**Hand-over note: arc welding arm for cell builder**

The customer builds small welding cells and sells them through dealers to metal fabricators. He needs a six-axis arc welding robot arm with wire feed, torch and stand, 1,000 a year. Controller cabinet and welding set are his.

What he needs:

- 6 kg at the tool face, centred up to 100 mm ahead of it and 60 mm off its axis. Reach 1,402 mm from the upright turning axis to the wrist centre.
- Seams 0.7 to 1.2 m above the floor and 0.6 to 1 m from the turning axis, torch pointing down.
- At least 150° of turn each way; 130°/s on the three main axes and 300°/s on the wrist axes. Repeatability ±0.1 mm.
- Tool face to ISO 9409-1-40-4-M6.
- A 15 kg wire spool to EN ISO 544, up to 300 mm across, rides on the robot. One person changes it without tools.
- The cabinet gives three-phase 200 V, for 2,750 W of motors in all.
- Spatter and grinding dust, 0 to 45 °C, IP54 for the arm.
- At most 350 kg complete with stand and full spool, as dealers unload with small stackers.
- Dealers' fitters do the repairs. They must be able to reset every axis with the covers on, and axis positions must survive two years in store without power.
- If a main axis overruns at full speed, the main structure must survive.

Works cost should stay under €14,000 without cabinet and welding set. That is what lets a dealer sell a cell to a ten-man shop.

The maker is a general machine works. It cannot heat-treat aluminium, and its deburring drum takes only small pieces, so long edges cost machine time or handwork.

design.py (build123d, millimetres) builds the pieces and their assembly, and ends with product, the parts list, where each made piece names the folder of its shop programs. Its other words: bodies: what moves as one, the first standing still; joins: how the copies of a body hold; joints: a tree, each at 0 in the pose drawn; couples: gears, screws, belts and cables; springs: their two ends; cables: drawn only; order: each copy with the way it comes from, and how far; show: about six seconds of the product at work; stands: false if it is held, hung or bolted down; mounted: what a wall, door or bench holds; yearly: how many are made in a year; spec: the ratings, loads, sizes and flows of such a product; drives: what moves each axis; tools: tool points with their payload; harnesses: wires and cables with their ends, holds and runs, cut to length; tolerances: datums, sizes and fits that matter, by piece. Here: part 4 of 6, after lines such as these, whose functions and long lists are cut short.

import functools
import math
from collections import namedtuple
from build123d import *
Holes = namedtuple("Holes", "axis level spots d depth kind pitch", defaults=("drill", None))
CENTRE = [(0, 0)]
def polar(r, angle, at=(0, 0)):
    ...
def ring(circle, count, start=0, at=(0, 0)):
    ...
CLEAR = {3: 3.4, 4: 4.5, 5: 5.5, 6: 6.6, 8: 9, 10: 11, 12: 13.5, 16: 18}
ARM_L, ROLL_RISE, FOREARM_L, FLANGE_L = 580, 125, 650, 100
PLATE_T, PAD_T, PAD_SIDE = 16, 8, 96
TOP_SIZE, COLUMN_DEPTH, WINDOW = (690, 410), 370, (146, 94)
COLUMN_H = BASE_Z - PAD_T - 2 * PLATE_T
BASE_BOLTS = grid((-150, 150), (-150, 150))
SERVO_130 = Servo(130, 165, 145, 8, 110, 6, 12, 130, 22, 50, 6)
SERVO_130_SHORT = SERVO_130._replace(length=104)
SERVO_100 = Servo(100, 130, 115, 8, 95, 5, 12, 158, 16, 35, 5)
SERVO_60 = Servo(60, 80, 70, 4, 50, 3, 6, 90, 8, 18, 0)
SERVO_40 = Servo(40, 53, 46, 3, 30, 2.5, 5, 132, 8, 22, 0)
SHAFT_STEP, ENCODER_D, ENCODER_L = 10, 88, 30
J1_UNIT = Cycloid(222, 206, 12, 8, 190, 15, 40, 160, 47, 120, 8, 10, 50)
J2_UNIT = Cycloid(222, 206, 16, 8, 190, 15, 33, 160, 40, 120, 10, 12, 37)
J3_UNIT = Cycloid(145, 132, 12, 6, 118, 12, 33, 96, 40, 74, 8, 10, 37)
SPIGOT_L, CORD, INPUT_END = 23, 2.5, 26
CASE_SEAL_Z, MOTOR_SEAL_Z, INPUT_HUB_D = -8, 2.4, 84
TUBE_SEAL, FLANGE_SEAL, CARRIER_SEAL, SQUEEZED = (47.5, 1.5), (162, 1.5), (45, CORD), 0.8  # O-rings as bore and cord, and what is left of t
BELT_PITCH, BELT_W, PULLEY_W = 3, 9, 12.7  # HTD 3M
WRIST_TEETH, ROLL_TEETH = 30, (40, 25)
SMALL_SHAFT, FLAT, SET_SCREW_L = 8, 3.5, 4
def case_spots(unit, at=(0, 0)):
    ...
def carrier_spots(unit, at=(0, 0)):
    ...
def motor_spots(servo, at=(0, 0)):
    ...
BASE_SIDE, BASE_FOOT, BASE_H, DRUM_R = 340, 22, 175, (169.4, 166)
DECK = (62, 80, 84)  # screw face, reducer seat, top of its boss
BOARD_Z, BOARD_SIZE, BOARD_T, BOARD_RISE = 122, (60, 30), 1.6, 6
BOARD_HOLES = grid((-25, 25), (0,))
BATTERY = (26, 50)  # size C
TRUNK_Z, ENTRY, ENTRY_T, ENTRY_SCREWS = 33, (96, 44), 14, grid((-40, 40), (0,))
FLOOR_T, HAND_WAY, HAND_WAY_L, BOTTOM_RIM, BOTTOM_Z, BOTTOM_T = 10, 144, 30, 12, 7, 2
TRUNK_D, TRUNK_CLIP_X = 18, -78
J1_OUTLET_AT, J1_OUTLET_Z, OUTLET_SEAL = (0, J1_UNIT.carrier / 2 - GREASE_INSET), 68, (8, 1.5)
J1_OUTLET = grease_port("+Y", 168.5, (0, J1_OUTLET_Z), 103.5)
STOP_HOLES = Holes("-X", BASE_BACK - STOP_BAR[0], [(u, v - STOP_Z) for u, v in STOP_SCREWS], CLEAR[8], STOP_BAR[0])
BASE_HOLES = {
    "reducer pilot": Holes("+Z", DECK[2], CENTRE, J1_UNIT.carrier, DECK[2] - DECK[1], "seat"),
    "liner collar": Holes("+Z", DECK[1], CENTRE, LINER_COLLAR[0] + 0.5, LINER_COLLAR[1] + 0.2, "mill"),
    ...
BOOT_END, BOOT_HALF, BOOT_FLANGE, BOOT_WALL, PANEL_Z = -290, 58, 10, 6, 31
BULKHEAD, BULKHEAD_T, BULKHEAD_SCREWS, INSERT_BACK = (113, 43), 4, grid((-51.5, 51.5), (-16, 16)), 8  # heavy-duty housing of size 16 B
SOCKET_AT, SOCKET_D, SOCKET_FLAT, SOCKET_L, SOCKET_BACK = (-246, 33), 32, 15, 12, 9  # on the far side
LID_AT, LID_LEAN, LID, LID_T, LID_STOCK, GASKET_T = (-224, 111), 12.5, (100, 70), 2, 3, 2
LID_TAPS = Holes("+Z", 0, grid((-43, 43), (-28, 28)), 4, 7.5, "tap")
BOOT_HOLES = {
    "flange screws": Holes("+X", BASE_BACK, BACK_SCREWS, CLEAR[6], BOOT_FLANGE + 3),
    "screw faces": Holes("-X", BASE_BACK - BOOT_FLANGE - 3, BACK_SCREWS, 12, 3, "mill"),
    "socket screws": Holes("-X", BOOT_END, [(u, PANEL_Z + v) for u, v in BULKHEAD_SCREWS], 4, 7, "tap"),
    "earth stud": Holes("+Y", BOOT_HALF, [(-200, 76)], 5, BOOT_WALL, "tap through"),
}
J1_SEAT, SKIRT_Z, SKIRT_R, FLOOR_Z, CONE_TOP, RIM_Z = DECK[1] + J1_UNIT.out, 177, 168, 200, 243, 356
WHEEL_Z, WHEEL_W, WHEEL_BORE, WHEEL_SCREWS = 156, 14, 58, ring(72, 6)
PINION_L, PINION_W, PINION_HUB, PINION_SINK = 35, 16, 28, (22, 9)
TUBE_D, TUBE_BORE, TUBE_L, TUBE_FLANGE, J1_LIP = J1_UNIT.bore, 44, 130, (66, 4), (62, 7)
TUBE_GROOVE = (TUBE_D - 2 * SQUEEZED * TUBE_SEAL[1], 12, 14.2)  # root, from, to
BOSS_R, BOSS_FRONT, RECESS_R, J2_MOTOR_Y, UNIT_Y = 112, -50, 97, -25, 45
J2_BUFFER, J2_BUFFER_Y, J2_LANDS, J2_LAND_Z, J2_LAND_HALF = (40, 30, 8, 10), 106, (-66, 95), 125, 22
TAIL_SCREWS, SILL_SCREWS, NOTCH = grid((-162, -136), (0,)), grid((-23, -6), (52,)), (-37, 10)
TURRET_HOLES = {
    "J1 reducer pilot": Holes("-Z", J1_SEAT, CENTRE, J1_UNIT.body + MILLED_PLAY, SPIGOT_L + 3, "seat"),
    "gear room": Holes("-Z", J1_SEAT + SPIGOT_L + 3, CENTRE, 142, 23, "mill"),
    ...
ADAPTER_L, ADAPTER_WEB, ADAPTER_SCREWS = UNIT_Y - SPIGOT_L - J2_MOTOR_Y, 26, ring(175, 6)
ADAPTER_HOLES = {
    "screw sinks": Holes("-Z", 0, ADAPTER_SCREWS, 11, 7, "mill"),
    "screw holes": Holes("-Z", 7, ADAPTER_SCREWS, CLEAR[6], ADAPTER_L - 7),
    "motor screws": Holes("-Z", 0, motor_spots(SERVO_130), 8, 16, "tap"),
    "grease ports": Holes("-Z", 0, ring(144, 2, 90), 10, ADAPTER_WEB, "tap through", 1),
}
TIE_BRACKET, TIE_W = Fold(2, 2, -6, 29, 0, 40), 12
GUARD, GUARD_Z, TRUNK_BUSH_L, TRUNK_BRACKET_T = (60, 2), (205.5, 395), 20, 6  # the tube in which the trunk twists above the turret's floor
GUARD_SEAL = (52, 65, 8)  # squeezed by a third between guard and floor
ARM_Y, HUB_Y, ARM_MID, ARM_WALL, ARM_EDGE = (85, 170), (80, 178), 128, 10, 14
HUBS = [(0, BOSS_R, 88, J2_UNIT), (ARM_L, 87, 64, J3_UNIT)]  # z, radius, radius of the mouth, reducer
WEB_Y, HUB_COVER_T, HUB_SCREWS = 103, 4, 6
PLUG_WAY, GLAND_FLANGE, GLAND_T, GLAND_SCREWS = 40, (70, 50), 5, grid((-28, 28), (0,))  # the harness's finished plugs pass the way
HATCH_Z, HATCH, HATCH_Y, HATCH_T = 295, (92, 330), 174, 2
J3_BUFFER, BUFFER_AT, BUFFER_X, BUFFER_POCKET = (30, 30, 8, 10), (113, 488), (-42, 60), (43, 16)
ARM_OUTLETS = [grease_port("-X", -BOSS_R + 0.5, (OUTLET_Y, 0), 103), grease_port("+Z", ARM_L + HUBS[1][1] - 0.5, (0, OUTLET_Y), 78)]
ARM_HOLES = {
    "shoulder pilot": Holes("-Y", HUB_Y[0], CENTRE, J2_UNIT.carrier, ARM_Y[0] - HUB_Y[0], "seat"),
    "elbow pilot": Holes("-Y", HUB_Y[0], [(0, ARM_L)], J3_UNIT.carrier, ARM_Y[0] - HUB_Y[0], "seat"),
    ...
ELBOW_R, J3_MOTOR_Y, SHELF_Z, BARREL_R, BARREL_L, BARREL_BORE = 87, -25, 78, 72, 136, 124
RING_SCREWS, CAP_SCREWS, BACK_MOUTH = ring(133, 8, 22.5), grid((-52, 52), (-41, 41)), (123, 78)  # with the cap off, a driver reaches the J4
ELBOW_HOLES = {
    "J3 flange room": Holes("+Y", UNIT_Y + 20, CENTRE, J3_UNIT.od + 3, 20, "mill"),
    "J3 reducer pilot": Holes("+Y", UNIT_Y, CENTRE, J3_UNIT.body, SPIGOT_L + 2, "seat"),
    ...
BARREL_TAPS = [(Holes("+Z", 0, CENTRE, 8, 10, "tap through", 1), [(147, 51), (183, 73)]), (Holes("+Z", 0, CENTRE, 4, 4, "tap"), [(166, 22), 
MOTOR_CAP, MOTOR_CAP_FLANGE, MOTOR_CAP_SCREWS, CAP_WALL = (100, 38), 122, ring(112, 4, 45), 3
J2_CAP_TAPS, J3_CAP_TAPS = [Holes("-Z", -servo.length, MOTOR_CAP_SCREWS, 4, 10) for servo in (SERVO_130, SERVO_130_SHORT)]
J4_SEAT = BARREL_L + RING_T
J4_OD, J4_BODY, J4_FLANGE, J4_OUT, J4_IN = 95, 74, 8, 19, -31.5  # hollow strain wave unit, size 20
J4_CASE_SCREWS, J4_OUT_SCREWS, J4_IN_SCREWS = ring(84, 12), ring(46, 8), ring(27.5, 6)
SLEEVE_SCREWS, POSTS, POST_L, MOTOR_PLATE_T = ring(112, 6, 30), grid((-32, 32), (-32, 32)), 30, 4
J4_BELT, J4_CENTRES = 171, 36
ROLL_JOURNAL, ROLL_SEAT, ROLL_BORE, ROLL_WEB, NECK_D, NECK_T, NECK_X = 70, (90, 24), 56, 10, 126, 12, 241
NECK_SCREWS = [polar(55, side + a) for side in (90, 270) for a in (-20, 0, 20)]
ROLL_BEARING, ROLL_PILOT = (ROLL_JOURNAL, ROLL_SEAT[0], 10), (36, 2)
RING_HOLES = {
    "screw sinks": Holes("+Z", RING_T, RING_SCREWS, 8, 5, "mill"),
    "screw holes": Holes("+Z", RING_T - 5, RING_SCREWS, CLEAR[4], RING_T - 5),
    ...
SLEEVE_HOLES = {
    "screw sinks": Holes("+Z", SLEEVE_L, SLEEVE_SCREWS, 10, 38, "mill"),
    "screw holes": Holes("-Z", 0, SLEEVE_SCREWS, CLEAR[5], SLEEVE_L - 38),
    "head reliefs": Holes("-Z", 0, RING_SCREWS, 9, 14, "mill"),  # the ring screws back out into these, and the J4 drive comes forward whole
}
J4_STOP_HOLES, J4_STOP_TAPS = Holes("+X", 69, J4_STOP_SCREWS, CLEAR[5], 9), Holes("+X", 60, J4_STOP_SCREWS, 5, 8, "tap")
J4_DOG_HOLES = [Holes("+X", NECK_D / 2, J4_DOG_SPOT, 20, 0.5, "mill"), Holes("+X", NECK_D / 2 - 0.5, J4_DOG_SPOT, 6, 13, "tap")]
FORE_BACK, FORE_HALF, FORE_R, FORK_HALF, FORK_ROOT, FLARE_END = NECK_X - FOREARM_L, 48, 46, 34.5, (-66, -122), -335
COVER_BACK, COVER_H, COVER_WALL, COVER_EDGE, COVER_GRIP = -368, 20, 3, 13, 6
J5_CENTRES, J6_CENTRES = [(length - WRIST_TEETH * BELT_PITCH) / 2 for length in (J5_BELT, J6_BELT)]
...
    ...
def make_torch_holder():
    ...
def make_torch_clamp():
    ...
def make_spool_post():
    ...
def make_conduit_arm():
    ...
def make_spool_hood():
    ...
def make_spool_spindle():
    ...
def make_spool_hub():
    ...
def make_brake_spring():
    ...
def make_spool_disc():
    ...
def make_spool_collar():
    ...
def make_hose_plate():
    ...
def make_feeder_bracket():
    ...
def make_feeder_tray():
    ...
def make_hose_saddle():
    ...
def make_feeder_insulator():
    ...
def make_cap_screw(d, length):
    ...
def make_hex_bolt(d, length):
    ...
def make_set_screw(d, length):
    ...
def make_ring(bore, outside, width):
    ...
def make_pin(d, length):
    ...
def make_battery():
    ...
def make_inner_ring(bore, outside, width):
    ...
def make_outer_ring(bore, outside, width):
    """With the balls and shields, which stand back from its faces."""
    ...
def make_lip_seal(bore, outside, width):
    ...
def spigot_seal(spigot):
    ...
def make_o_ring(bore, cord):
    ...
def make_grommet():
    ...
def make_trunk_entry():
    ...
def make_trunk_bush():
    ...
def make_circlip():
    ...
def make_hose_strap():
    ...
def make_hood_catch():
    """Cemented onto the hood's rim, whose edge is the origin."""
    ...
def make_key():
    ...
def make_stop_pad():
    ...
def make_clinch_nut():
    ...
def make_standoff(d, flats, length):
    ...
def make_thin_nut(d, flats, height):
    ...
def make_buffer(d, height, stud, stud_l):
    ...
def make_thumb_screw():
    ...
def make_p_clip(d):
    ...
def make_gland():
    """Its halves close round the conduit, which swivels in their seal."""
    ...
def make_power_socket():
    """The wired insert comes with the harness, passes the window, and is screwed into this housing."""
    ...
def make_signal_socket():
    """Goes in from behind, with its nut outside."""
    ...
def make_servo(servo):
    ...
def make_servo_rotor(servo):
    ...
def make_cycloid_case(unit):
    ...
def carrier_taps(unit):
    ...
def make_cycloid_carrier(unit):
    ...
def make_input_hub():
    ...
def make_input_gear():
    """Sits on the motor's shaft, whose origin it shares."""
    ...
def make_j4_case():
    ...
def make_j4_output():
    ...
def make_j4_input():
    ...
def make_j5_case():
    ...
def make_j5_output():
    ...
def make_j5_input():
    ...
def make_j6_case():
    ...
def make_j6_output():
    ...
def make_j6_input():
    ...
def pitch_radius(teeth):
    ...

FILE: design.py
@functools.cache
def make_pulley(teeth):
    tip = pitch_radius(teeth) - 0.38
    with BuildPart() as pulley:
        turn([(0, 0), (tip + 2, 0), (tip + 2, 1.2), (tip, 1.2), (tip, PULLEY_W - 1.2), (tip + 2, PULLEY_W - 1.2), (tip + 2, PULLEY_W), (0, PULLEY_W)])
        rod(spread(Location(), ring(2 * tip - 0.5, teeth), 1.2), 2, PULLEY_W - 2.4, Mode.SUBTRACT)
        if teeth == ROLL_TEETH[0]:  # centred on the hollow input shaft, and screwed to it
            turn(box_corners(17.02, tip + 2, PULLEY_W, PULLEY_W + 3))
            pierce(CENTRE, 21, PULLEY_W)
            pierce(J4_IN_SCREWS, CLEAR[3], PULLEY_W)
        else:
            keyed_bore(PULLEY_W)
            drill(pulley_tap(teeth))
    return pulley.part


def pulley_tap(teeth):
    return Holes("+X", pitch_radius(teeth), [(0, PULLEY_W / 2)], 3, pitch_radius(teeth) - 3)


def make_belt(teeth, centres):
    """Round a pulley at the origin and one at x = -centres. Its teeth are left off."""
    r0, r1 = (pitch_radius(n) for n in teeth)
    lean = 90 + math.degrees(math.asin((r0 - r1) / centres))
    with BuildPart() as belt:
        with BuildSketch(Plane.XY.offset((PULLEY_W - BELT_W) / 2)):
            for h, mode in ((0.9, Mode.ADD), (-0.38, Mode.SUBTRACT)):
                near, far = [polar(r0 + h, a) for a in (-lean, 0, lean)], [polar(r1 + h, a, (-centres, 0)) for a in (lean, 180, -lean)]
                with BuildLine():
                    ThreePointArc(*near)
                    Line(near[2], far[0])
                    ThreePointArc(*far)
                    Line(far[2], near[0])
                make_face(mode=mode)
        extrude(amount=BELT_W)
    return belt.part


@functools.cache
def make_mitre_gear():
    """The apex of its cones is the origin."""
    r, s = MITRE_TEETH / 2, math.sqrt(0.5)
    toe = 1 - MITRE_FACE * s / r
    flank = [(h, (r / s + h) * half_tooth(1, MITRE_TEETH / s, r / s + h, 0.08)) for h in (-1.6, -0.8, -0.3, 0.3, 1)]
    heel = [Vector(r + h * s, w, r - h * s) for h, w in flank + [(h, -w) for h, w in flank[::-1]]]
    root = (r - 1.25 * s, r + 1.25 * s)
    with BuildPart() as tooth:
        loft([Face(Wire.make_polygon([p * k for p in heel])) for k in (1, toe)], ruled=True)
    with BuildPart() as gear:
        turn([(0, SHAFT_TIP), (root[0] * toe - 0.9, SHAFT_TIP), (root[0] * toe, root[1] * toe), root, (9, 15), (9, MITRE_BACK - 1), (5.5, MITRE_BACK - 1), (5.5, MITRE_BACK), (0, MITRE_BACK)])
        with PolarLocations(0, MITRE_TEETH):
            add(tooth.part)
        keyed_bore(MITRE_BACK)
        drill(MITRE_TAP)
    return gear.part

# ---- Bought: welding equipment
def make_shock_sensor():
    (d, h), (nose, nose_h) = SENSOR, SENSOR_NOSE
    with BuildPart() as sensor:
        turn([(0, 0), (d / 2, 0), (d / 2, h, 3), (nose / 2 + 2, h), (nose / 2 + 2, h - 3), (nose / 2, h - 3), (nose / 2, h + nose_h), (0, h + nose_h)])
        drill(Holes("+Z", h, SENSOR_SCREWS, 9.5, h - 20), Holes("+Z", h, SENSOR_SCREWS, CLEAR[5], h), SENSOR_TAPS)
        drill(Holes("-Z", 0, CENTRE, SENSOR_PILOT[0], SENSOR_PILOT[1] + 0.5, "seat"), Holes("-Z", 0, SENSOR_PIN, DOWEL[0], DOWEL[1] / 2), Holes("+Z", h + nose_h, HOLDER_PINS, DOWEL[0], DOWEL[1] / 2))
        rod([SENSOR_PORT], 18, 10, Mode.SUBTRACT)
    return sensor.part


def make_sensor_plug():
    with BuildPart() as plug:
        turn([(0, 0), (9, 0), (9, 5), (13, 7), (13, 36, 6), (6, SENSOR_PLUG_L), (0, SENSOR_PLUG_L)])
    return plug.part


def make_torch_body():
    half = (HOLDER_W + TORCH_PLAY) / 2
    with BuildPart() as body:
        turn([(0, -TORCH_BACK), (12, -TORCH_BACK), (17, -34), (17, -half), (TORCH_D / 2, -half), (TORCH_D / 2, half), (16, half), (16, NECK_START - 6), (11, NECK_START), (0, NECK_START)])
        block((-20, 20), (-20, -TORCH_FLAT), (-half, half), Mode.SUBTRACT)  # this flat lies on the holder
    return body.part


def neck_end():
    return Pos(-NECK_R, 0, NECK_START) * Rot(0, -NECK_BEND, 0) * Pos(NECK_R, 0, NECK_L)


def make_torch_neck():
    with BuildPart() as neck:
        with BuildSketch(Plane.XY.offset(NECK_START)):
            Circle(10)
        revolve(axis=Axis((-NECK_R, 0, NECK_START), (0, -1, 0)), revolution_arc=NECK_BEND)
        rod([neck_end()], 20, -NECK_L)
    return neck.part


def make_contact_tip():
    with BuildPart() as tip:
        turn([(0, 0), (7, 0), (7, 55), (4, 62), (4, NOZZLE[1] - 6), (2.5, NOZZLE[1] - 1), (0.6, NOZZLE[1] - 1), (0.6, NOZZLE[1] + 14), (0, NOZZLE[1] + 14)])
    return tip.part


def make_gas_nozzle():
    r, length = NOZZLE[0] / 2, NOZZLE[1]
    with BuildPart() as nozzle:
        turn([(7, 0), (r + 2, 0), (r + 2, 14), (r, 16), (r, length - 24), (r - 3, length), (r - 4.5, length), (r - 2, length - 24), (r - 2, 20), (7, 20)])
    return nozzle.part


def make_spool():
    r = SPOOL_D / 2
    half = [(SPOOL_BORE / 2, 0), (31, 0), (31, 30), (64, 30), (64, 0), (68, 0), (68, 3), (r - 3, 3), (r - 3, 0), (r, 0), (r, 6), (SPOOL_CORE / 2, 6)]
    with BuildPart() as spool:
        turn(half + [(u, SPOOL_W - v) for u, v in half[::-1]])
        with Locations((0, 0, 2), (0, 0, SPOOL_W - 2)):
            with PolarLocations((r + 65) / 2, SPOOL_RIBS):
                Box(r - 69, 2.5, 3)
        rod(over(DRIVE_PIN), 17, 31)
        rod(over(DRIVE_PIN), 10.5, 20, Mode.SUBTRACT)
    return spool.part


def make_conduit_fitting():
    with BuildPart() as fitting:
        turn([(2, -24), (6, -24), (8, -18), (8, 0), (13, 0), (13, 24), (10, 26), (10, FITTING_L - 16), (7, FITTING_L), (2, FITTING_L)])
    return fitting.part


def make_lead_coupling():
    with BuildPart() as coupling:
        turn([(0, -HOSE_PLATE_T), (4, -HOSE_PLATE_T), (4, 0), (9, 0), (9, 18), (7, 20), (7, COUPLING_H), (0, COUPLING_H)])
        rod([on("-X", 0, (0, 10))], 14, 24)
    return coupling.part


def make_hose_coupling():
    with BuildPart() as coupling:
        add(make_lead_coupling())
        drill(Holes("-X", -24, [(0, 10)], 8, 26), Holes("+Z", COUPLING_H, CENTRE, 7, COUPLING_H - 9))
    return coupling.part


def make_feeder_frame():
    (length, width), z = FEEDER_SIZE, FEEDER_PAD
    with BuildPart() as frame:
        raise_from("+Z", z, box_corners(-length / 2, length / 2, -width / 2, width / 2, 6), 8)
        raise_from("+Y", 8, [(-84, z + 8), (84, z + 8), (100, 70, 10), (100, 166, 10), (-50, 166, 10), (-84, 110, 10)], 20)
        for x in (-62, 72):  # inlet and outlet guides
            raise_from("+Y", -18, box_corners(x, x + 28, WIRE_Z - 26, WIRE_Z + 20, 4), 27)
        rod([on("+X", 100, (0, WIRE_Z))], PLUG_THREAD.d, OUTLET_X - 100)
        rod([on("-X", -62, (0, WIRE_Z))], 18, -62 - INLET_X)
        rod([on("-X", -80, FEEDER_SOCKET)], 18, 8)
        pierce(FEEDER_SCREWS, CLEAR[6], z + 8)
        drill(FEEDER_COVER_TAPS, FEED_ROLL_TAPS, FEED_MOTOR_TAPS)
    return frame.part


def make_feeder_gear_cover():
    with BuildPart() as cover:
        raise_from("-Y", 8, [(-82, FEEDER_PAD + 8), (62, FEEDER_PAD + 8), (62, 80, 6), (-82, 80, 6)], 38)
        fillet(cover.faces().sort_by(Axis.Y)[0].edges(), 3)
        rod(over(FEEDER_COVER_TAPS), CLEAR[4], 40, Mode.SUBTRACT)
    return cover.part


def make_feed_rolls():
    with BuildPart() as rolls:
        raise_from("-Y", 8, box_corners(-22, 66, WIRE_Z - 37, WIRE_Z + 40, 8), 2)
        for spot in FEED_ROLLS:
            turn([(0, 1), (6, 1), (6, 3), (17.5, 3), (17.5, 7), (16.8, 8), (17.5, 9), (17.5, 18), (11, 18), (11, 14), (6, 14), (6, 21), (0, 21)], on("-Y", 8, spot))
        raise_from("+X", -16, [(6, WIRE_Z + 38), (8, WIRE_Z + 38), (8, 166), (27, 166), (27, 171), (6, 171, 3)], 76)  # pressure arm
        for u, _ in FEED_ROLLS[::2]:
            turn([(0, 0), (4, 0), (4, 10), (9, 10), (9, 36, 3), (0, 36)], Pos(u, 18, 168))
        rod(over(FEED_ROLL_TAPS), CLEAR[5], 30, Mode.SUBTRACT)
    return rolls.part


def make_feeder_motor():
    with BuildPart() as motor:
        turn([(0, 0), (46, 0), (46, 30, 6), (26, 30), (26, 46, 4), (0, 46)], on("+Y", FEED_MOTOR_TAPS.level, FEED_MOTOR_AT))
        rod(over(FEED_MOTOR_TAPS), CLEAR[4], 40, Mode.SUBTRACT)
    return motor.part


def make_torch_plug():
    with BuildPart() as plug:
        turn([(0, -12), (21, -12, 2), (21, 10), (19, 12), (22, 60, 20), (15, 80), (12, PLUG_L), (0, PLUG_L)])
        drill(PLUG_THREAD)
    return plug.part


def copies(piece, places):
    return [place * piece for place in places]


if __name__ == "__main__":
    assembly = Compound(children=[
        Pos(0, 0, 0) * make_pedestal_foot(),  # Pedestal foot-1
        *copies(make_column_half(), [Rot(0, 0, a) * on("+Y", -COLUMN_DEPTH / 2, (0, PLATE_T + COLUMN_H)) for a in (0, 180)]),  # Column half
        Pos(0, 0, PLATE_T + COLUMN_H) * make_pedestal_top(),  # Pedestal top-1
        *copies(make_base_pad(), spread(AT_BASE, BASE_BOLTS, -PAD_T)),  # Base pad
        AT_BASE * make_base(),  # Base-1
        *copies(make_ring(17, 30, 3), spread(AT_BASE, BASE_BOLTS, BASE_FOOT - 2)),  # Base washer
        *copies(make_hex_bolt(16, 50), spread(AT_BASE, BASE_BOLTS, BASE_FOOT + 1)),  # Base bolt
        *copies(make_set_screw(10, 10), [AT_BASE * p * Pos(0, 0, -0.5) for p in dog_places()]),  # Dog hole plug
        AT_BASE * on("-Z", J1_SEAT) * make_cycloid_carrier(J1_UNIT),  # J1 reducer carrier-1
        *copies(make_cap_screw(10, 35), over(carrier_taps(J1_UNIT), DECK[1] - DECK[0], AT_BASE * on("-Z", J1_SEAT))),  # J1 carrier screw
        AT_BASE * Pos(0, 0, DECK[1]) * make_centre_tube(),  # Centre tube-1
        AT_BASE * Pos(0, 0, DECK[1] + sum(TUBE_GROOVE[1:]) / 2) * make_o_ring(*TUBE_SEAL),  # Centre tube seal-1
        AT_BASE * Pos(0, 0, DECK[1]) * make_trunk_liner(),  # Trunk liner-1
        AT_BASE * Pos(*J1_OUTLET_AT, DECK[1] + (0.5 - SQUEEZED) * OUTLET_SEAL[1]) * make_o_ring(*OUTLET_SEAL),  # J1 outlet seal-1
        *copies(make_set_screw(10, 8), over(J1_OUTLET[0], -1, AT_BASE)),  # J1 outlet plug
        AT_STOP * make_j1_stop(),  # J1 stop-1
        *copies(make_stop_pad(), AT_J1_PADS),  # J1 buffer
        *copies(make_cap_screw(8, 40), over(STOP_HOLES, 0, AT_STOP)),  # J1 stop screw
        AT_TRUNK_CLIP * make_p_clip(TRUNK_D),  # Trunk clip-1
        AT_TRUNK_CLIP * Pos(0, 0, 2) * make_cap_screw(6, 10),  # Trunk clip screw-1
        AT_BASE * Pos(0, 0, BOTTOM_Z - BOTTOM_T) * make_bottom_cover(),  # Bottom cover-1
        *copies(make_cap_screw(4, 10), over(BASE_HOLES["bottom screws"], BOTTOM_T, AT_BASE)),  # Bottom cover screw
        AT_ENTRY * make_trunk_entry(),  # Trunk entry-1
        *copies(make_cap_screw(5, 20), spread(AT_ENTRY, ENTRY_SCREWS, ENTRY_T)),  # Trunk entry screw
        AT_BASE * make_connector_housing(),  # Connector housing-1
        *copies(make_cap_screw(6, 20), over(BASE_HOLES["housing screws"], BOOT_FLANGE, AT_BASE)),  # Connector housing screw
        AT_LID * make_lid_gasket(),  # Battery lid gasket-1
        AT_LID * Pos(0, 0, SQUEEZED * GASKET_T) * make_battery_lid(),  # Battery lid-1
        *copies(make_cap_screw(4, 10), over(LID_TAPS, SQUEEZED * GASKET_T + LID_T, AT_LID)),  # Battery lid screw
        AT_PANEL * make_power_socket(),  # Power socket-1
        *copies(make_cap_screw(4, 10), spread(AT_PANEL, BULKHEAD_SCREWS, BULKHEAD_T)),  # Power socket screw
        AT_SOCKET * make_signal_socket(),  # Signal socket-1
        AT_SOCKET * Pos(0, 0, BOOT_WALL) * make_thin_nut(SOCKET_D, 36, 4),  # Socket nut-1
        *copies(make_cap_screw(5, 16), over(BOOT_HOLES["earth stud"], 0, AT_BASE)),  # Earth stud
        AT_BOND * Pos(0, 0, 1) * make_thin_nut(5, 8, 4.7),  # Earth nut-1
        *copies(make_standoff(3, 5.5, BOARD_RISE), over(BASE_HOLES["board posts"], 0, AT_BASE)),  # Board post
        AT_BOARD * make_battery_board(),  # Battery board-1
        *copies(make_cap_screw(3, 6), spread(AT_BOARD, BOARD_HOLES, BOARD_T)),  # Board screw
        AT_BATTERY_CLIP * make_p_clip(BATTERY[0]),  # Battery clip-1
        AT_BATTERY * make_battery(),  # Encoder battery-1
        AT_BATTERY_CLIP * Pos(0, 0, 2) * make_cap_screw(6, 10),  # Battery clip screw-1
        *copies(make_cap_screw(6, 10), over(BASE_HOLES["earth screws"], 1, AT_BASE)),  # Earth screw
        AT_TURRET * make_turret(),  # Turret-1
        AT_J1_UNIT * make_cycloid_case(J1_UNIT),  # J1 reducer case-1
        AT_J1_UNIT * Pos(0, 0, CASE_SEAL_Z) * make_o_ring(*spigot_seal(J1_UNIT.body)),  # J1 case seal-1
        *copies(make_cap_screw(8, 30), spread(AT_J1_UNIT, case_spots(J1_UNIT), J1_UNIT.flange)),  # J1 case screw
        AT_TURRET * Pos(0, 0, FLOOR_Z - J1_LIP[1]) * make_lip_seal(TUBE_D - 0.4, *J1_LIP),  # J1 lip seal-1
        AT_J1_MOTOR * make_servo(SERVO_100),  # J1 motor-1
        AT_J1_MOTOR * Pos(0, 0, MOTOR_SEAL_Z) * make_o_ring(*spigot_seal(SERVO_100.pilot)),  # J1 motor seal-1
        *copies(make_cap_screw(8, 25), over(TURRET_HOLES["J1 motor screws"], SERVO_100.flange, AT_TURRET)),  # J1 motor screw
        *copies(make_set_screw(10, 8), over(TURRET_HOLES["J1 grease ports"], 0, AT_TURRET)),  # J1 grease plug
        AT_J2_UNIT * make_cycloid_case(J2_UNIT),  # J2 reducer case-1
        AT_J2_UNIT * Pos(0, 0, CASE_SEAL_Z) * make_o_ring(*spigot_seal(J2_UNIT.body)),  # J2 case seal-1
        *copies(make_cap_screw(8, 30), spread(AT_J2_UNIT, case_spots(J2_UNIT), J2_UNIT.flange)),  # J2 case screw
        AT_J2_MOTOR * make_j2_motor_flange(),  # J2 motor flange-1
        AT_J2_MOTOR * Pos(0, 0, ADAPTER_L + FLANGE_SEAL[1] / 2) * make_o_ring(*FLANGE_SEAL),  # J2 flange seal-1
        *copies(make_cap_screw(6, 50), over(ADAPTER_HOLES["screw holes"], 0, AT_J2_MOTOR)),  # J2 motor flange screw
        AT_J2_MOTOR * make_servo(SERVO_130),  # J2 motor-1
        AT_J2_MOTOR * Pos(0, 0, MOTOR_SEAL_Z) * make_o_ring(*spigot_seal(SERVO_130.pilot)),  # J2 motor seal-1
        *copies(make_cap_screw(8, 25), over(ADAPTER_HOLES["motor screws"], SERVO_130.flange, AT_J2_MOTOR)),  # J2 motor screw
        AT_J2_MOTOR * on("-Z", -SERVO_130.length) * make_motor_cap(),  # Motor cap-1
        *copies(make_cap_screw(4, 10), over(J2_CAP_TAPS, CAP_WALL, AT_J2_MOTOR)),  # J2 cap screw
        *copies(make_set_screw(10, 8), over(ADAPTER_HOLES["grease ports"], 0, AT_J2_MOTOR)),  # J2 grease plug
        *copies(make_buffer(*J2_BUFFER), [AT_TURRET * p for p in ON_BLOCK]),  # J2 buffer
        AT_TRUNK_BRACKET * make_trunk_bracket(),  # Trunk bracket-1
        AT_TURRET * make_trunk_guard(),  # Trunk guard-1
        AT_TURRET * Pos(0, 0, (FLOOR_Z + GUARD_Z[0] - GUARD_SEAL[2]) / 2) * make_ring(*GUARD_SEAL),  # Guard seal-1
        AT_TURRET * Pos(0, 0, GUARD_Z[1]) * make_trunk_bush(),  # Trunk bush-1
        AT_RISER_CLIP * make_p_clip(CONDUIT_D),  # Riser clip-1
        AT_RISER_CLIP * Pos(0, 0, 2) * make_cap_screw(6, 10),  # Riser clip screw-1
        *copies(make_cap_screw(6, 16), over(TURRET_HOLES["harness screws"], TRUNK_BRACKET_T, AT_TURRET)),  # Sill screw
        AT_HOSE_PLATE * make_hose_plate(),  # Hose plate-1
        *copies(make_cap_screw(8, 16), spread(AT_HOSE_PLATE, TAIL_SCREWS, HOSE_PLATE_T)),  # Hose plate screw
        *copies(make_hose_coupling(), AT_COUPLINGS[:3]),  # Hose coupling
        AT_COUPLINGS[3] * make_lead_coupling(),  # Lead coupling-1
        AT_POST * make_spool_post(),  # Spool post-1
        *copies(make_ring(10.5, 20, 2), over(TURRET_HOLES["post bolts"], POST[1], AT_TURRET)),  # Post washer
        *copies(make_hex_bolt(10, 40), over(TURRET_HOLES["post bolts"], POST[1] + 2, AT_TURRET)),  # Post bolt
        AT_CONDUIT_ARM * make_conduit_arm(),  # Conduit arm-1
        *copies(make_ring(8.7, 13.5, 2.5), over(POST_HOLES[1], 0, AT_POST)),  # Lock washer
        *copies(make_cap_screw(8, 30), over(POST_HOLES[1], 2.5, AT_POST)),  # Conduit arm screw
        AT_SPOOL * make_spool_spindle(),  # Spool spindle-1
        *copies(make_cap_screw(12, 25), over(SPINDLE_TAP, CONDUIT_ARM.t, AT_SPOOL)),  # Spindle screw
        AT_SPOOL * make_spool_hood(),  # Spool hood-1
        AT_HOOD_CATCH * make_hood_catch(),  # Hood catch-1
        *copies(make_ring(*HOOD_WASHER), spread(AT_SPOOL, HOOD_SCREWS, HOOD_T)),  # Hood washer
        *copies(make_cap_screw(6, 12), spread(AT_SPOOL, HOOD_SCREWS, HOOD_T + HOOD_WASHER[2])),  # Hood screw
        AT_SPOOL * Pos(0, 0, SPINDLE_FOOT[1]) * make_ring(SPINDLE_D, SPINDLE_FOOT[0], FELT_T),  # Brake washer-1
        *copies(make_ring(*BRAKE_SHIM), [AT_SPOOL * Pos(0, 0, z - BRAKE_SHIM[2]) for z in (BRAKE_Z, CIRCLIP_Z)]),  # Brake shim
        AT_SPOOL * Pos(0, 0, BRAKE_Z) * make_brake_spring(),  # Brake spring-1
        AT_SPOOL * Pos(0, 0, CIRCLIP_Z) * make_circlip(),  # Brake circlip-1
        AT_SPOOL_DISC * make_spool_disc(),  # Spool disc-1
        AT_COLLAR * make_spool_collar(),  # Spool collar-1
        AT_COLLAR * on("+X", SPINDLE_GROOVE[0] / 2, COLLAR_TAP.spots[0]) * make_thumb_screw(),  # Thumb screw-1
        AT_FITTING * make_conduit_fitting(),  # Conduit fitting-1
        AT_FITTING * Pos(0, 0, -CONDUIT_ARM.t - 8) * make_thin_nut(16, 24, 8),  # Conduit nut-1
        AT_SPOOL * Pos(0, 0, SPOOL_Z) * make_spool_hub(),  # Spool hub-1
        *copies(make_pin(8, 20), over(DRIVE_PIN, SPOOL_Z - DRIVE_PIN.depth, AT_SPOOL)),  # Drive pin
        AT_SPOOL * Pos(0, 0, SPOOL_Z) * make_spool(),  # Spool-1
        AT_SPOOL * Pos(0, 0, SPOOL_Z + 6) * make_ring(SPOOL_CORE, COIL_D, SPOOL_W - 12),  # Wire coil-1
        AT_TURRET * Pos(0, 0, J1_SEAT) * make_input_hub(),  # J1 reducer input-1
        AT_TURRET * Pos(0, 0, WHEEL_Z) * make_centre_gear(),  # Centre gear-1
        *copies(make_cap_screw(5, 16), spread(AT_TURRET, WHEEL_SCREWS, WHEEL_Z + WHEEL_W - 5)),  # Centre gear screw
        AT_J1_ROTOR * make_servo_rotor(SERVO_100),  # J1 motor rotor-1
        AT_J1_ROTOR * Pos(0, 0, SHAFT_STEP) * make_j1_pinion(),  # J1 pinion-1
        AT_J1_ROTOR * Pos(0, 0, SHAFT_STEP + PINION_L - PINION_SINK[1]) * make_ring(6.4, 20, 2),  # Pinion washer-1
        AT_J1_ROTOR * Pos(0, 0, SHAFT_STEP + PINION_L - PINION_SINK[1] + 2) * make_cap_screw(6, 16),  # Pinion screw-1
        AT_J2_MOTOR * make_servo_rotor(SERVO_130),  # J2 motor rotor-1
        AT_J2_MOTOR * make_input_gear(),  # J2 reducer input gear-1
        AT_J2_UNIT * Pos(0, 0, INPUT_END) * make_cap_screw(6, 60),  # J2 input screw-1
        AT_ARM * on("+Y", UNIT_Y) * make_cycloid_carrier(J2_UNIT),  # J2 reducer carrier-1
        AT_ARM * make_lower_arm(),  # Lower arm-1
        *copies(make_o_ring(*CARRIER_SEAL), [AT_ARM * on("+Y", ARM_Y[0] + (SQUEEZED - 0.5) * CORD, (0, hub[0])) for hub in HUBS]),  # Carrier seal
        *copies(make_ring(13, 24, 2.5), spread(AT_ARM * on("+Y", WEB_Y), carrier_spots(J2_UNIT))),  # J2 carrier washer
        *copies(make_cap_screw(12, 35), spread(AT_ARM * on("+Y", WEB_Y), carrier_spots(J2_UNIT), 2.5)),  # J2 carrier screw
        AT_ARM * on("+Y", UNIT_Y, (0, ARM_L)) * make_cycloid_carrier(J3_UNIT),  # J3 reducer carrier-1
        *copies(make_ring(10.5, 20, 2), spread(AT_ARM * on("+Y", WEB_Y, (0, ARM_L)), carrier_spots(J3_UNIT))),  # J3 carrier washer
        *copies(make_cap_screw(10, 35), spread(AT_ARM * on("+Y", WEB_Y, (0, ARM_L)), carrier_spots(J3_UNIT), 2)),  # J3 carrier screw
        *copies(make_set_screw(10, 8), [over(port[0], -1, AT_ARM)[0] for port in ARM_OUTLETS]),  # Arm outlet plug
        *copies(make_cap_screw(5, 10), over(ARM_HOLES["earth screw"], 1, AT_ARM)),  # Arm earth screw
        AT_HUB_COVERS[0] * make_shoulder_cover(),  # Shoulder cover-1
        AT_HUB_COVERS[1] * make_elbow_cover(),  # Elbow cover-1
        *copies(make_cap_screw(4, 12), over(ARM_HOLES["cover screws"], HUB_COVER_T, AT_ARM)),  # Hub cover screw
        *copies(make_gland(), AT_GLANDS[:2]),  # Hub gland
        *copies(make_cap_screw(5, 12), [s for p in AT_GLANDS[:2] for s in spread(p, GLAND_SCREWS, GLAND_T)]),  # Hub gland screw
        AT_ARM * on("+Y", HATCH_Y, (0, HATCH_Z)) * make_harness_cover(),  # Harness cover-1
        *copies(make_cap_screw(4, 10), over(ARM_HOLES["hatch screws"], HATCH_T, AT_ARM)),  # Harness cover screw
        *copies(make_p_clip(RISER_D), AT_ARM_CLIPS),  # Arm clip
        *copies(make_cap_screw(6, 10), [p * Pos(0, 0, 2) for p in AT_ARM_CLIPS]),  # Arm clip screw
        *copies(make_cap_screw(6, 10), over(ARM_HOLES["clip screws"], 0, AT_ARM)),  # Pad screw
        *copies(make_buffer(*J3_BUFFER), over(ARM_HOLES["back buffer"], 0, AT_ARM)),  # Back buffer
        *copies(make_buffer(*J3_BUFFER), over(ARM_HOLES["front buffer"], 0, AT_ARM)),  # Front buffer
        AT_J3_MOTOR * make_servo_rotor(SERVO_130_SHORT),  # J3 motor rotor-1
        AT_J3_MOTOR * make_input_gear(),  # J3 reducer input gear-1
        AT_J3_UNIT * Pos(0, 0, INPUT_END) * make_cap_screw(6, 60),  # J3 input screw-1
        AT_ELBOW * make_elbow_housing(),  # Elbow housing-1
        *copies(make_set_screw(8, 8), [AT_ELBOW * p for p in on_barrel(BARREL_TAPS[0][1])]),  # Barrel plug
        AT_J3_UNIT * make_cycloid_case(J3_UNIT),  # J3 reducer case-1
        AT_J3_UNIT * Pos(0, 0, CASE_SEAL_Z) * make_o_ring(*spigot_seal(J3_UNIT.body)),  # J3 case seal-1
        *copies(make_cap_screw(6, 25), spread(AT_J3_UNIT, case_spots(J3_UNIT), J3_UNIT.flange)),  # J3 case screw
        AT_J3_MOTOR * make_servo(SERVO_130_SHORT),  # J3 motor-1
        AT_J3_MOTOR * Pos(0, 0, MOTOR_SEAL_Z) * make_o_ring(*spigot_seal(SERVO_130.pilot)),  # J3 motor seal-1
        *copies(make_cap_screw(8, 25), over(ELBOW_HOLES["J3 motor screws"], SERVO_130.flange, AT_ELBOW)),  # J3 motor screw
        AT_J3_MOTOR * on("-Z", -SERVO_130_SHORT.length) * make_motor_cap(),  # Motor cap-2
        *copies(make_cap_screw(4, 10), over(J3_CAP_TAPS, CAP_WALL, AT_J3_MOTOR)),  # J3 cap screw
        *copies(make_set_screw(10, 8), [over(ELBOW_HOLES[port], -1, AT_ELBOW)[0] for port in ("grease inlet", "grease vent")]),  # J3 grease plug
        AT_GLANDS[2] * make_gland(),  # Elbow gland-1
        *copies(make_cap_screw(5, 12), spread(AT_GLANDS[2], GLAND_SCREWS, GLAND_T)),  # Elbow gland screw
        AT_ELBOW_TIE * make_harness_bracket(),  # Harness bracket-1
        AT_ELBOW_TIE * Pos(0, 0, TIE_BRACKET.t) * make_cap_screw(6, 10),  # Harness bracket screw-1
        AT_ROLL_CAP * make_roll_motor_cap(),  # Roll motor cap-1
        AT_GROMMET * make_grommet(),  # Cap grommet-1
        *copies(make_cap_screw(4, 10), over(ELBOW_HOLES["cap screws"], CAP_WALL, AT_ELBOW)),  # Roll cap screw
        AT_ROLL * Pos(0, 0, BARREL_L) * make_reducer_ring(),  # Reducer ring-1
        *copies(make_cap_screw(4, 20), spread(AT_ROLL, RING_SCREWS, J4_SEAT - 5)),  # Reducer ring screw
        AT_ROLL * Pos(0, 0, J4_SEAT) * make_j4_case(),  # J4 reducer case-1
        *copies(make_cap_screw(3, 16), spread(AT_ROLL, J4_CASE_SCREWS, J4_SEAT + J4_FLANGE)),  # J4 case screw
        *copies(make_standoff(5, 8, POST_L), over(RING_HOLES["posts"], 0, AT_ROLL * Pos(0, 0, BARREL_L))),  # Motor post

        AT_J4_PLATE * make_roll_motor_plate(),  # Roll motor plate-1
        *copies(make_cap_screw(5, 12), spread(AT_J4_PLATE * on("-Z"), POSTS)),  # Motor post screw
        AT_J4_MOTOR * make_servo(SERVO_40),  # J4 motor-1
        *copies(make_cap_screw(3, 10), spread(AT_J4_MOTOR * on("-Z", -SERVO_40.flange), motor_spots(SERVO_40))),  # J4 motor screw
        AT_ROLL * Pos(0, 0, J4_SEAT) * make_roll_housing(),  # Roll housing-1
        *copies(make_cap_screw(5, 50), spread(AT_ROLL, SLEEVE_SCREWS, J4_SEAT + SLEEVE_HOLES["screw holes"].depth)),  # Roll housing screw
        *copies(make_set_screw(10, 8), [AT_ROLL * Pos(0, 0, J4_SEAT) * p for p in sleeve_ports()]),  # J4 grease plug
        AT_J4_STOP * make_j4_stop(),  # J4 stop-1
        *copies(make_cap_screw(5, 16), over(J4_STOP_HOLES, 0, AT_J4_STOP)),  # J4 stop screw
        AT_ROLL_BEARING * make_outer_ring(*ROLL_BEARING),  # Roll bearing outer ring-1
        AT_ROLL_BEARING * Pos(0, 0, 12) * make_lip_seal(ROLL_JOURNAL - 0.4, *ROLL_BEARING[1:]),  # J4 lip seal-1
        AT_J4_PULLEY * make_belt(ROLL_TEETH, J4_CENTRES),  # J4 belt-1
        AT_BRACKET * make_feeder_bracket(),  # Feeder bracket-1
        *copies(make_cap_screw(8, 16), over(ELBOW_HOLES["feeder screws"], BRACKET.t, AT_ELBOW)),  # Feeder bracket screw
        AT_TRAY * on("-Z", turn=-90) * make_feeder_tray(),  # Feeder tray-1
        *copies(make_clinch_nut(), [p * on("-Z", -BRACKET.t) for p in over(CHEEK_HOLES[0], 0, AT_BRACKET)]),  # Near cheek nut
        *copies(make_clinch_nut(), [p * on("-Z", -BRACKET.t) for p in over(CHEEK_HOLES[1], 0, AT_BRACKET)]),  # Far cheek nut
        *copies(make_clinch_nut(), over(TRAY_NUTS, 0, AT_TRAY * on("-Z", turn=-90))),  # Tray nut
        *copies(make_cap_screw(6, 12), over(CHEEK_HOLES[0], TRAY.x1 - BRACKET.x1, AT_BRACKET)),  # Near tray screw
        *copies(make_cap_screw(6, 12), over(CHEEK_HOLES[1], TRAY.x1 - BRACKET.x1, AT_BRACKET)),  # Far tray screw
        AT_SADDLE * make_hose_saddle(),  # Hose saddle-1
        *copies(make_cap_screw(6, 12), [p * on("-Z") for p in spread(AT_SADDLE, SADDLE_SCREWS)]),  # Saddle screw
        AT_SADDLE * make_hose_strap(),  # Hose strap-1
        AT_FEEDER * make_feeder_insulator(),  # Feeder insulator-1
        AT_FEEDER * make_feeder_frame(),  # Feeder frame-1
        AT_FEEDER * make_feeder_gear_cover(),  # Feeder gear cover-1
        AT_FEEDER * make_feed_rolls(),  # Feed rolls-1
        AT_FEEDER * make_feeder_motor(),  # Feeder motor-1
        *copies(make_cap_screw(4, 45), over(FEEDER_COVER_TAPS, 38, AT_FEEDER)),  # Feeder cover screw
        *copies(make_cap_screw(5, 30), over(FEED_ROLL_TAPS, 21, AT_FEEDER)),  # Feed roll screw
        *copies(make_cap_screw(4, 35), over(FEED_MOTOR_TAPS, 30, AT_FEEDER)),  # Feeder motor screw
        *copies(make_ring(6.4, 12, WASHER_T), spread(AT_FEEDER, FEEDER_SCREWS, FEEDER_PAD + 8)),  # Feeder washer
        *copies(make_cap_screw(6, 25), spread(AT_FEEDER, FEEDER_SCREWS, FEEDER_PAD + 8 + WASHER_T)),  # Feeder screw
        AT_FEEDER * on("+X", OUTLET_X, (0, WIRE_Z)) * make_torch_plug(),  # Torch cable plug-1
        AT_ROLL * Pos(0, 0, J4_SEAT) * make_j4_input(),  # J4 reducer input-1
        AT_J4_PULLEY * make_pulley(ROLL_TEETH[0]),  # J4 input pulley-1
        *copies(make_cap_screw(3, 16), spread(AT_J4_PULLEY * on("-Z"), J4_IN_SCREWS)),  # J4 pulley screw
        AT_J4_MOTOR * make_servo_rotor(SERVO_40),  # J4 motor rotor-1
        AT_J4_PULLEY * Pos(-J4_CENTRES, 0, 0) * make_pulley(ROLL_TEETH[1]),  # J4 motor pulley-1
        AT_J4_PULLEY * Pos(-J4_CENTRES, 0, 0) * ON_KEY * make_set_screw(3, SET_SCREW_L),  # J4 motor set screw-1
        AT_ROLLED * Pos(0, 0, J4_SEAT) * make_j4_output(),  # J4 reducer output-1
        AT_ROLL_SHAFT * make_roll_shaft(),  # Roll shaft-1
        *copies(make_cap_screw(4, 16), spread(AT_ROLL_SHAFT, J4_OUT_SCREWS, ROLL_WEB)),  # Roll shaft screw
        *copies(make_cap_screw(6, 12), over(J4_DOG_HOLES[1], 0, AT_J4_DOG)),  # J4 dog screw
        AT_ROLL_BEARING * make_inner_ring(*ROLL_BEARING),  # Roll bearing inner ring-1
        AT_ROLL_SHAFT * Pos(0, 0, ROLL_WEB) * make_cable_guide(),  # Cable guide-1
        AT_FOREARM * make_forearm(),  # Forearm-1
        *copies(make_set_screw(10, 8), over(FORK_DRAIN, 0, AT_FOREARM * ON_FORK_ROOT)),  # Fork drain plug
        *copies(make_cap_screw(6, 20), spread(AT_ROLLED, NECK_SCREWS, NECK_X + NECK_T)),  # Neck screw
        AT_BUSH * make_ring(WRIST_LOOM_D, BUSH_D + 2, BUSH_L),  # Cable bush-1
        *copies(make_wrist_motor_plate(), [AT_J5_MOTOR, AT_J6_MOTOR]),  # Wrist motor plate
        AT_J5_MOTOR * make_servo(SERVO_60),  # J5 motor-1
        AT_J6_MOTOR * make_servo(SERVO_60),  # J6 motor-1
        *copies(make_cap_screw(4, 10), spread(AT_J5_MOTOR * on("-Z", -SERVO_60.flange), motor_spots(SERVO_60))),  # J5 motor screw
        *copies(make_cap_screw(4, 10), spread(AT_J6_MOTOR * on("-Z", -SERVO_60.flange), motor_spots(SERVO_60))),  # J6 motor screw
        *copies(make_cap_screw(4, 12), spread(AT_J5_MOTOR, WRIST_PLATE_SCREWS, MOTOR_PLATE_T)),  # J5 plate screw
        *copies(make_cap_screw(4, 12), spread(AT_J6_MOTOR, WRIST_PLATE_SCREWS, MOTOR_PLATE_T)),  # J6 plate screw
        AT_FOREARM * on("+Y", PULLEY_Y) * make_belt((WRIST_TEETH, WRIST_TEETH), J5_CENTRES),  # J5 belt-1
        AT_FOREARM * on("-Y", -PULLEY_Y) * make_belt((WRIST_TEETH, WRIST_TEETH), J6_CENTRES),  # J6 belt-1
        AT_FOREARM * on("+Y") * make_j5_case(),  # J5 reducer case-1
        *copies(make_cap_screw(3, 10), over(FOREARM_HOLES["J5 case screws"], J5_FLANGE[1], AT_FOREARM)),  # J5 case screw
        AT_FOREARM * on("-Y", FORK_BEARING_Y) * make_outer_ring(*FORK_BEARING),  # Fork bearing outer ring-1
        AT_FOREARM * on("-Y", RETAINER_Y) * make_bearing_retainer(),  # Bearing retainer-1
        *copies(make_cap_screw(3, 10), over(FOREARM_HOLES["retainer screws"], RETAINER[2], AT_FOREARM)),  # Retainer screw
        *copies(make_forearm_cover(), [AT_FOREARM * on("+Y", FORE_HALF), AT_FOREARM * on("-Y", -FORE_HALF)]),  # Forearm cover
        *copies(make_cap_screw(4, 12), over(FOREARM_HOLES["J5 cover screws"], COVER_GRIP, AT_FOREARM)),  # J5 cover screw
        *copies(make_cap_screw(4, 12), over(FOREARM_HOLES["J6 cover screws"], COVER_GRIP, AT_FOREARM)),  # J6 cover screw
        AT_J5_MOTOR * make_servo_rotor(SERVO_60),  # J5 motor rotor-1
        AT_J5_MOTOR * ON_MOTOR * make_pulley(WRIST_TEETH),  # J5 motor pulley-1
        AT_J5_MOTOR * ON_MOTOR * ON_KEY * make_set_screw(3, SET_SCREW_L),  # J5 motor set screw-1
        AT_FOREARM * on("+Y") * make_j5_input(),  # J5 reducer input-1
        AT_FOREARM * on("+Y", PULLEY_Y) * make_pulley(WRIST_TEETH),  # J5 input pulley-1
        AT_FOREARM * on("+Y", PULLEY_Y) * ON_KEY * make_set_screw(3, SET_SCREW_L),  # J5 input set screw-1
        AT_J6_MOTOR * make_servo_rotor(SERVO_60),  # J6 motor rotor-1
        AT_J6_MOTOR * ON_MOTOR * make_pulley(WRIST_TEETH),  # J6 motor pulley-1
        AT_J6_MOTOR * ON_MOTOR * ON_KEY * make_set_screw(3, SET_SCREW_L),  # J6 motor set screw-1
        AT_WRIST * make_wrist_body(),  # Wrist body-1
        *copies(make_set_screw(8, 8), [over(port, 0, AT_WRIST)[0] for port in WRIST_PORTS]),  # Wrist grease plug
        AT_WRIST * on("+Y") * make_j5_output(),  # J5 reducer output-1
        *copies(make_cap_screw(4, 12), over(J5_OUT_TAPS, WRIST_WEB, AT_WRIST * on("+Y"))),  # J5 output screw
        AT_TRUNNION * make_trunnion(),  # Trunnion-1
        *copies(make_cap_screw(3, 20), spread(AT_TRUNNION, TRUNNION_SCREWS, TRUNNION_OUT - 3)),  # Trunnion screw
        AT_FOREARM * on("-Y", FORK_BEARING_Y) * make_inner_ring(*FORK_BEARING),  # Fork bearing inner ring-1
        *copies(make_outer_ring(*CROSS_BEARING), AT_CROSS_BEARINGS),  # Cross bearing outer ring
        AT_TRUNNION * make_lip_seal(CROSS_SEAL[0] - 0.4, *CROSS_SEAL[1:]),  # Cross shaft seal-1
        *copies(make_outer_ring(*TWIST_BEARING), AT_TWIST_BEARINGS),  # Twist bearing outer ring
        AT_WRIST * on("+X") * make_j6_case(),  # J6 reducer case-1
        *copies(make_cap_screw(3, 30), spread(AT_WRIST * on("+X"), J6_CASE_SCREWS, J6_OUT - 4.5)),  # J6 case screw
        AT_CROSS * make_cross_shaft(),  # Cross shaft-1
        *copies(make_key(), [AT_CROSS * key_seat(z) for z in CROSS_KEYS]),  # Cross shaft key
        *copies(make_inner_ring(*CROSS_BEARING), AT_CROSS_BEARINGS),  # Cross bearing inner ring
        AT_CROSS * make_mitre_gear(),  # Driving mitre gear-1
        AT_CROSS * ON_GEAR_KEY * make_set_screw(3, SET_SCREW_L),  # Driving gear set screw-1
        AT_CROSS * Pos(0, 0, PULLEY_Y) * make_pulley(WRIST_TEETH),  # J6 input pulley-1
        AT_CROSS * Pos(0, 0, PULLEY_Y) * ON_KEY * make_set_screw(3, SET_SCREW_L),  # J6 input set screw-1
        AT_TWIST * make_twist_shaft(),  # Twist shaft-1
        AT_TWIST * key_seat(MITRE_KEY) * make_key(),  # Twist shaft key-1
        *copies(make_inner_ring(*TWIST_BEARING), AT_TWIST_BEARINGS),  # Twist bearing inner ring
        AT_TWIST * make_mitre_gear(),  # Driven mitre gear-1
        AT_TWIST * ON_GEAR_KEY * make_set_screw(3, SET_SCREW_L),  # Driven gear set screw-1
        AT_TWIST * make_j6_input(),  # J6 reducer input-1
        AT_TWIST * Pos(0, 0, CAM_END) * make_ring(*CAM_WASHER),  # J6 input washer-1
        AT_TWIST * Pos(0, 0, CAM_END + CAM_WASHER[2]) * make_cap_screw(4, 10),  # J6 input screw-1
        AT_TOOL * Pos(0, 0, -FLANGE_L) * make_j6_output(),  # J6 reducer output-1
        AT_TOOL * make_tool_flange(),  # Tool flange-1
        AT_TOOL * Pos(0, 0, FLANGE_OUTSIDE[0][1] - PILOT_SEAL[1] / 2) * make_o_ring(*PILOT_SEAL),  # Tool flange seal-1
        *copies(make_set_screw(8, 8), over(FLANGE_HOLES["grease port"], 0, AT_TOOL)),  # J6 grease plug
        *copies(make_cap_screw(3, 12), spread(AT_TOOL, J6_OUT_SCREWS, -6)),  # Flange screw
        *copies(make_pin(6, 16), spread(AT_TOOL, TOOL_PIN, -8)),  # Tool pin
        AT_TOOL * make_torch_insulator(),  # Torch insulator-1
        *copies(make_ring(6.4, 12, WASHER_T), over(INSULATOR_HOLES["screw holes"], 0, AT_TOOL)),  # Insulator washer
        *copies(make_cap_screw(6, 16), over(INSULATOR_HOLES["screw holes"], WASHER_T, AT_TOOL)),  # Insulator screw
        AT_SENSOR * make_shock_sensor(),  # Shock sensor-1
        AT_SENSOR * SENSOR_PORT * make_sensor_plug(),  # Sensor plug-1
        *copies(make_pin(*DOWEL), spread(AT_SENSOR, SENSOR_PIN, -DOWEL[1] / 2)),  # Sensor pin
        *copies(make_pin(*DOWEL), spread(AT_TOOL, HOLDER_PINS, HOLDER_Z - DOWEL[1] / 2)),  # Holder pin
        *copies(make_cap_screw(5, 30), spread(AT_SENSOR, SENSOR_SCREWS, 20)),  # Sensor screw
        AT_TOOL * Pos(0, 0, HOLDER_Z) * make_torch_holder(),  # Torch holder-1
        *copies(make_cap_screw(6, 20), spread(AT_TOOL, HOLDER_SCREWS, HOLDER_Z + HOLDER_T)),  # Holder screw
        AT_CLAMP * make_torch_clamp(),  # Torch clamp-1
        *copies(make_cap_screw(5, 25), over(CLAMP_HOLES, 0, AT_CLAMP)),  # Clamp screw
        AT_TORCH * make_torch_body(),  # Torch body-1
        AT_TORCH * make_torch_neck(),  # Torch neck-1
        AT_TORCH * neck_end() * make_contact_tip(),  # Contact tip-1
        AT_TORCH * neck_end() * make_gas_nozzle(),  # Gas nozzle-1
    ])


# ---- The product
def xyz(place, x=0, y=0, z=0):
    return [round(v, 3) for v in (place * Pos(x, y, z)).position]


def way(place, axis="+Z"):
    return [round(v, 6) for v in (place * Pos(*WAYS[axis])).position - place.position]


def tapped(holes, male=False):
    return [{"male": male, "d": holes.d, "pitch": pitch_of(holes), "from": xyz(mouth), "to": xyz(mouth, z=-holes.depth)} for mouth in over(holes)]


def stud(d, length, pitch=None):
    return tapped(Holes("+Z", 0, CENTRE, d, length, pitch=pitch), male=True)


def made(folder, material, finish, **more):
    return {"folder": folder, "material": material, "finish": finish, **more}


def bought(name, grams, material="alloy steel", finish="grey steel", **more):
    return {"bought": name, "material": material, "finish": finish, "grams": grams, **more}


def cap_screw(size, lock="thread lock"):
    return {"bought": f"ISO4762 {size} with {lock}", "finish": "blackened steel"}


def o_ring(bore, cord):
    return {"bought": f"ORING {bore:g}x{cord:g}", "material": NBR}


def clip(d):
    return bought(f"cushioned P-clip {d:g} x 12", 9, "steel", "zinc steel")


def standoff(d, length, grams):
    return bought(f"hexagon standoff M{d}x{length}, male-female", grams, "steel", "zinc steel", threads=stud(d, d + 3) + tapped(Holes("+Z", length, CENTRE, d, min(length - 1, 2 * d))))


def buffer(d, height, thread, length):
    return bought(f"polyurethane stop buffer {d} x {height}, 90 Shore A, on a steel plate with stud M{thread}", round(d * d * height / 600), URETHANE, RUBBER, threads=stud(thread, length))


def pulley(teeth):
    return bought(f"timing pulley HTD 3M, {teeth} teeth, 9 mm belt, bore 8 with keyway 3, without hub", 18, "aluminium", "aluminium", threads=tapped(pulley_tap(teeth)))


def belt(length):
    return bought(f"timing belt HTD 3M, 3 mm pitch, 9 wide, endless, {length} long", round(length / 50), "rubber", RUBBER, flexible=True)


def many(name, count):
    return [f"{name}-{k + 1}" for k in range(count)]


WHITE, BLUE, PEDESTAL, BLACK, RUBBER = "#e6e4dc paint", "#2c5a86 paint", "#c3cac7 paint", "black paint", "black rubber"
S235, A356, A6061, A5052, POM, NBR = "mild steel S235", "aluminium A356", "aluminium 6061-T6", "aluminium 5052-H32", "acetal (POM)", "rubber NBR"
# Lower arm, elbow housing and forearm leave the foundry as A356-T6, with a yield of 180 MPa or more; the connector housing is used as cast.
# The cast iron is EN-GJL-250, and the carrier washers are of 300 HV; the names leave that out
GEAR_STEEL, URETHANE = "case-hardening steel 16MnCr5", "polyurethane rubber"
SERVO = "AC servo motor 200 V {} W, {} N m, flange {}, with shaft seal, 24 V spring brake {} N m and 17-bit absolute encoder"
J1_SERVO, J2_SERVO, J3_SERVO, J4_SERVO = SERVO.format(800, 2.55, 100, 4), SERVO.format(1000, 4.8, 130, 9), SERVO.format(600, 2.9, 130, 4), SERVO.format(150, 0.48, 40, 0.5)
J5_SERVO = J6_SERVO = SERVO.format(100, 0.32, 60, 0.35)
J1_REDUCER = "two-stage cycloidal reducer, hollow, size 50, 32.54 to 1, 490 N m, with angular contact main bearings and output seal"
J2_REDUCER = "two-stage cycloidal reducer, size 80, 121 to 1, 784 N m, with angular contact main bearings and output seal"
J3_REDUCER = "two-stage cycloidal reducer, size 25, 108 to 1, 245 N m, with angular contact main bearings and output seal"
J4_REDUCER = "strain wave reducer, hollow unit 20, 50 to 1, 25 N m, bore 21"
J5_REDUCER = "strain wave reducer, flat unit 17, 80 to 1, 15 N m, with input shaft and sealed crossed roller bearing"
J6_REDUCER = "strain wave reducer, flat unit 17, 50 to 1, 11 N m, with sealed crossed roller bearing"
BEARING_6814, BEARING_6810 = "sealed ball bearing 6814, 70 x 90 x 10", "sealed ball bearing 6810, 50 x 65 x 7"
FEEDER = "four-roll wire feeder with 24 V 60 W disc motor and gas valve"
SHOCK_SENSOR, TORCH = "torch shock sensor with 24 V break contact", "water-cooled robot welding torch 350 A, 22 degree neck"
WIRE_SPOOL = "welding wire 1.2 mm, 15 kg on a spool"
SET_SCREW, CLINCH_NUT = {"bought": "ISO4026 M3x4 with thread lock"}, {"bought": "CLINCH M6"}
SHAFT_KEY = bought("parallel key DIN6885 A 3 x 3 x 10, steel C45", 0.7, "steel", "steel")
GREASE_PLUG = bought("screw plug DIN 906 M10x1", 3, "steel", "blackened steel", threads=stud(10, 8, 1))
SMALL_GREASE_PLUG = bought("screw plug DIN 906 M8x1", 2, "steel", "blackened steel", threads=stud(8, 8, 1))
GLAND = bought("split flanged swivel gland for corrugated conduit NW23, with seal and gasket, IP65", 35, "PA6", "black plastic")
MITRE_GEAR = bought("hardened mitre bevel gear, module 1, 24 teeth, bore 8 with keyway 3", 25, threads=tapped(MITRE_TAP))
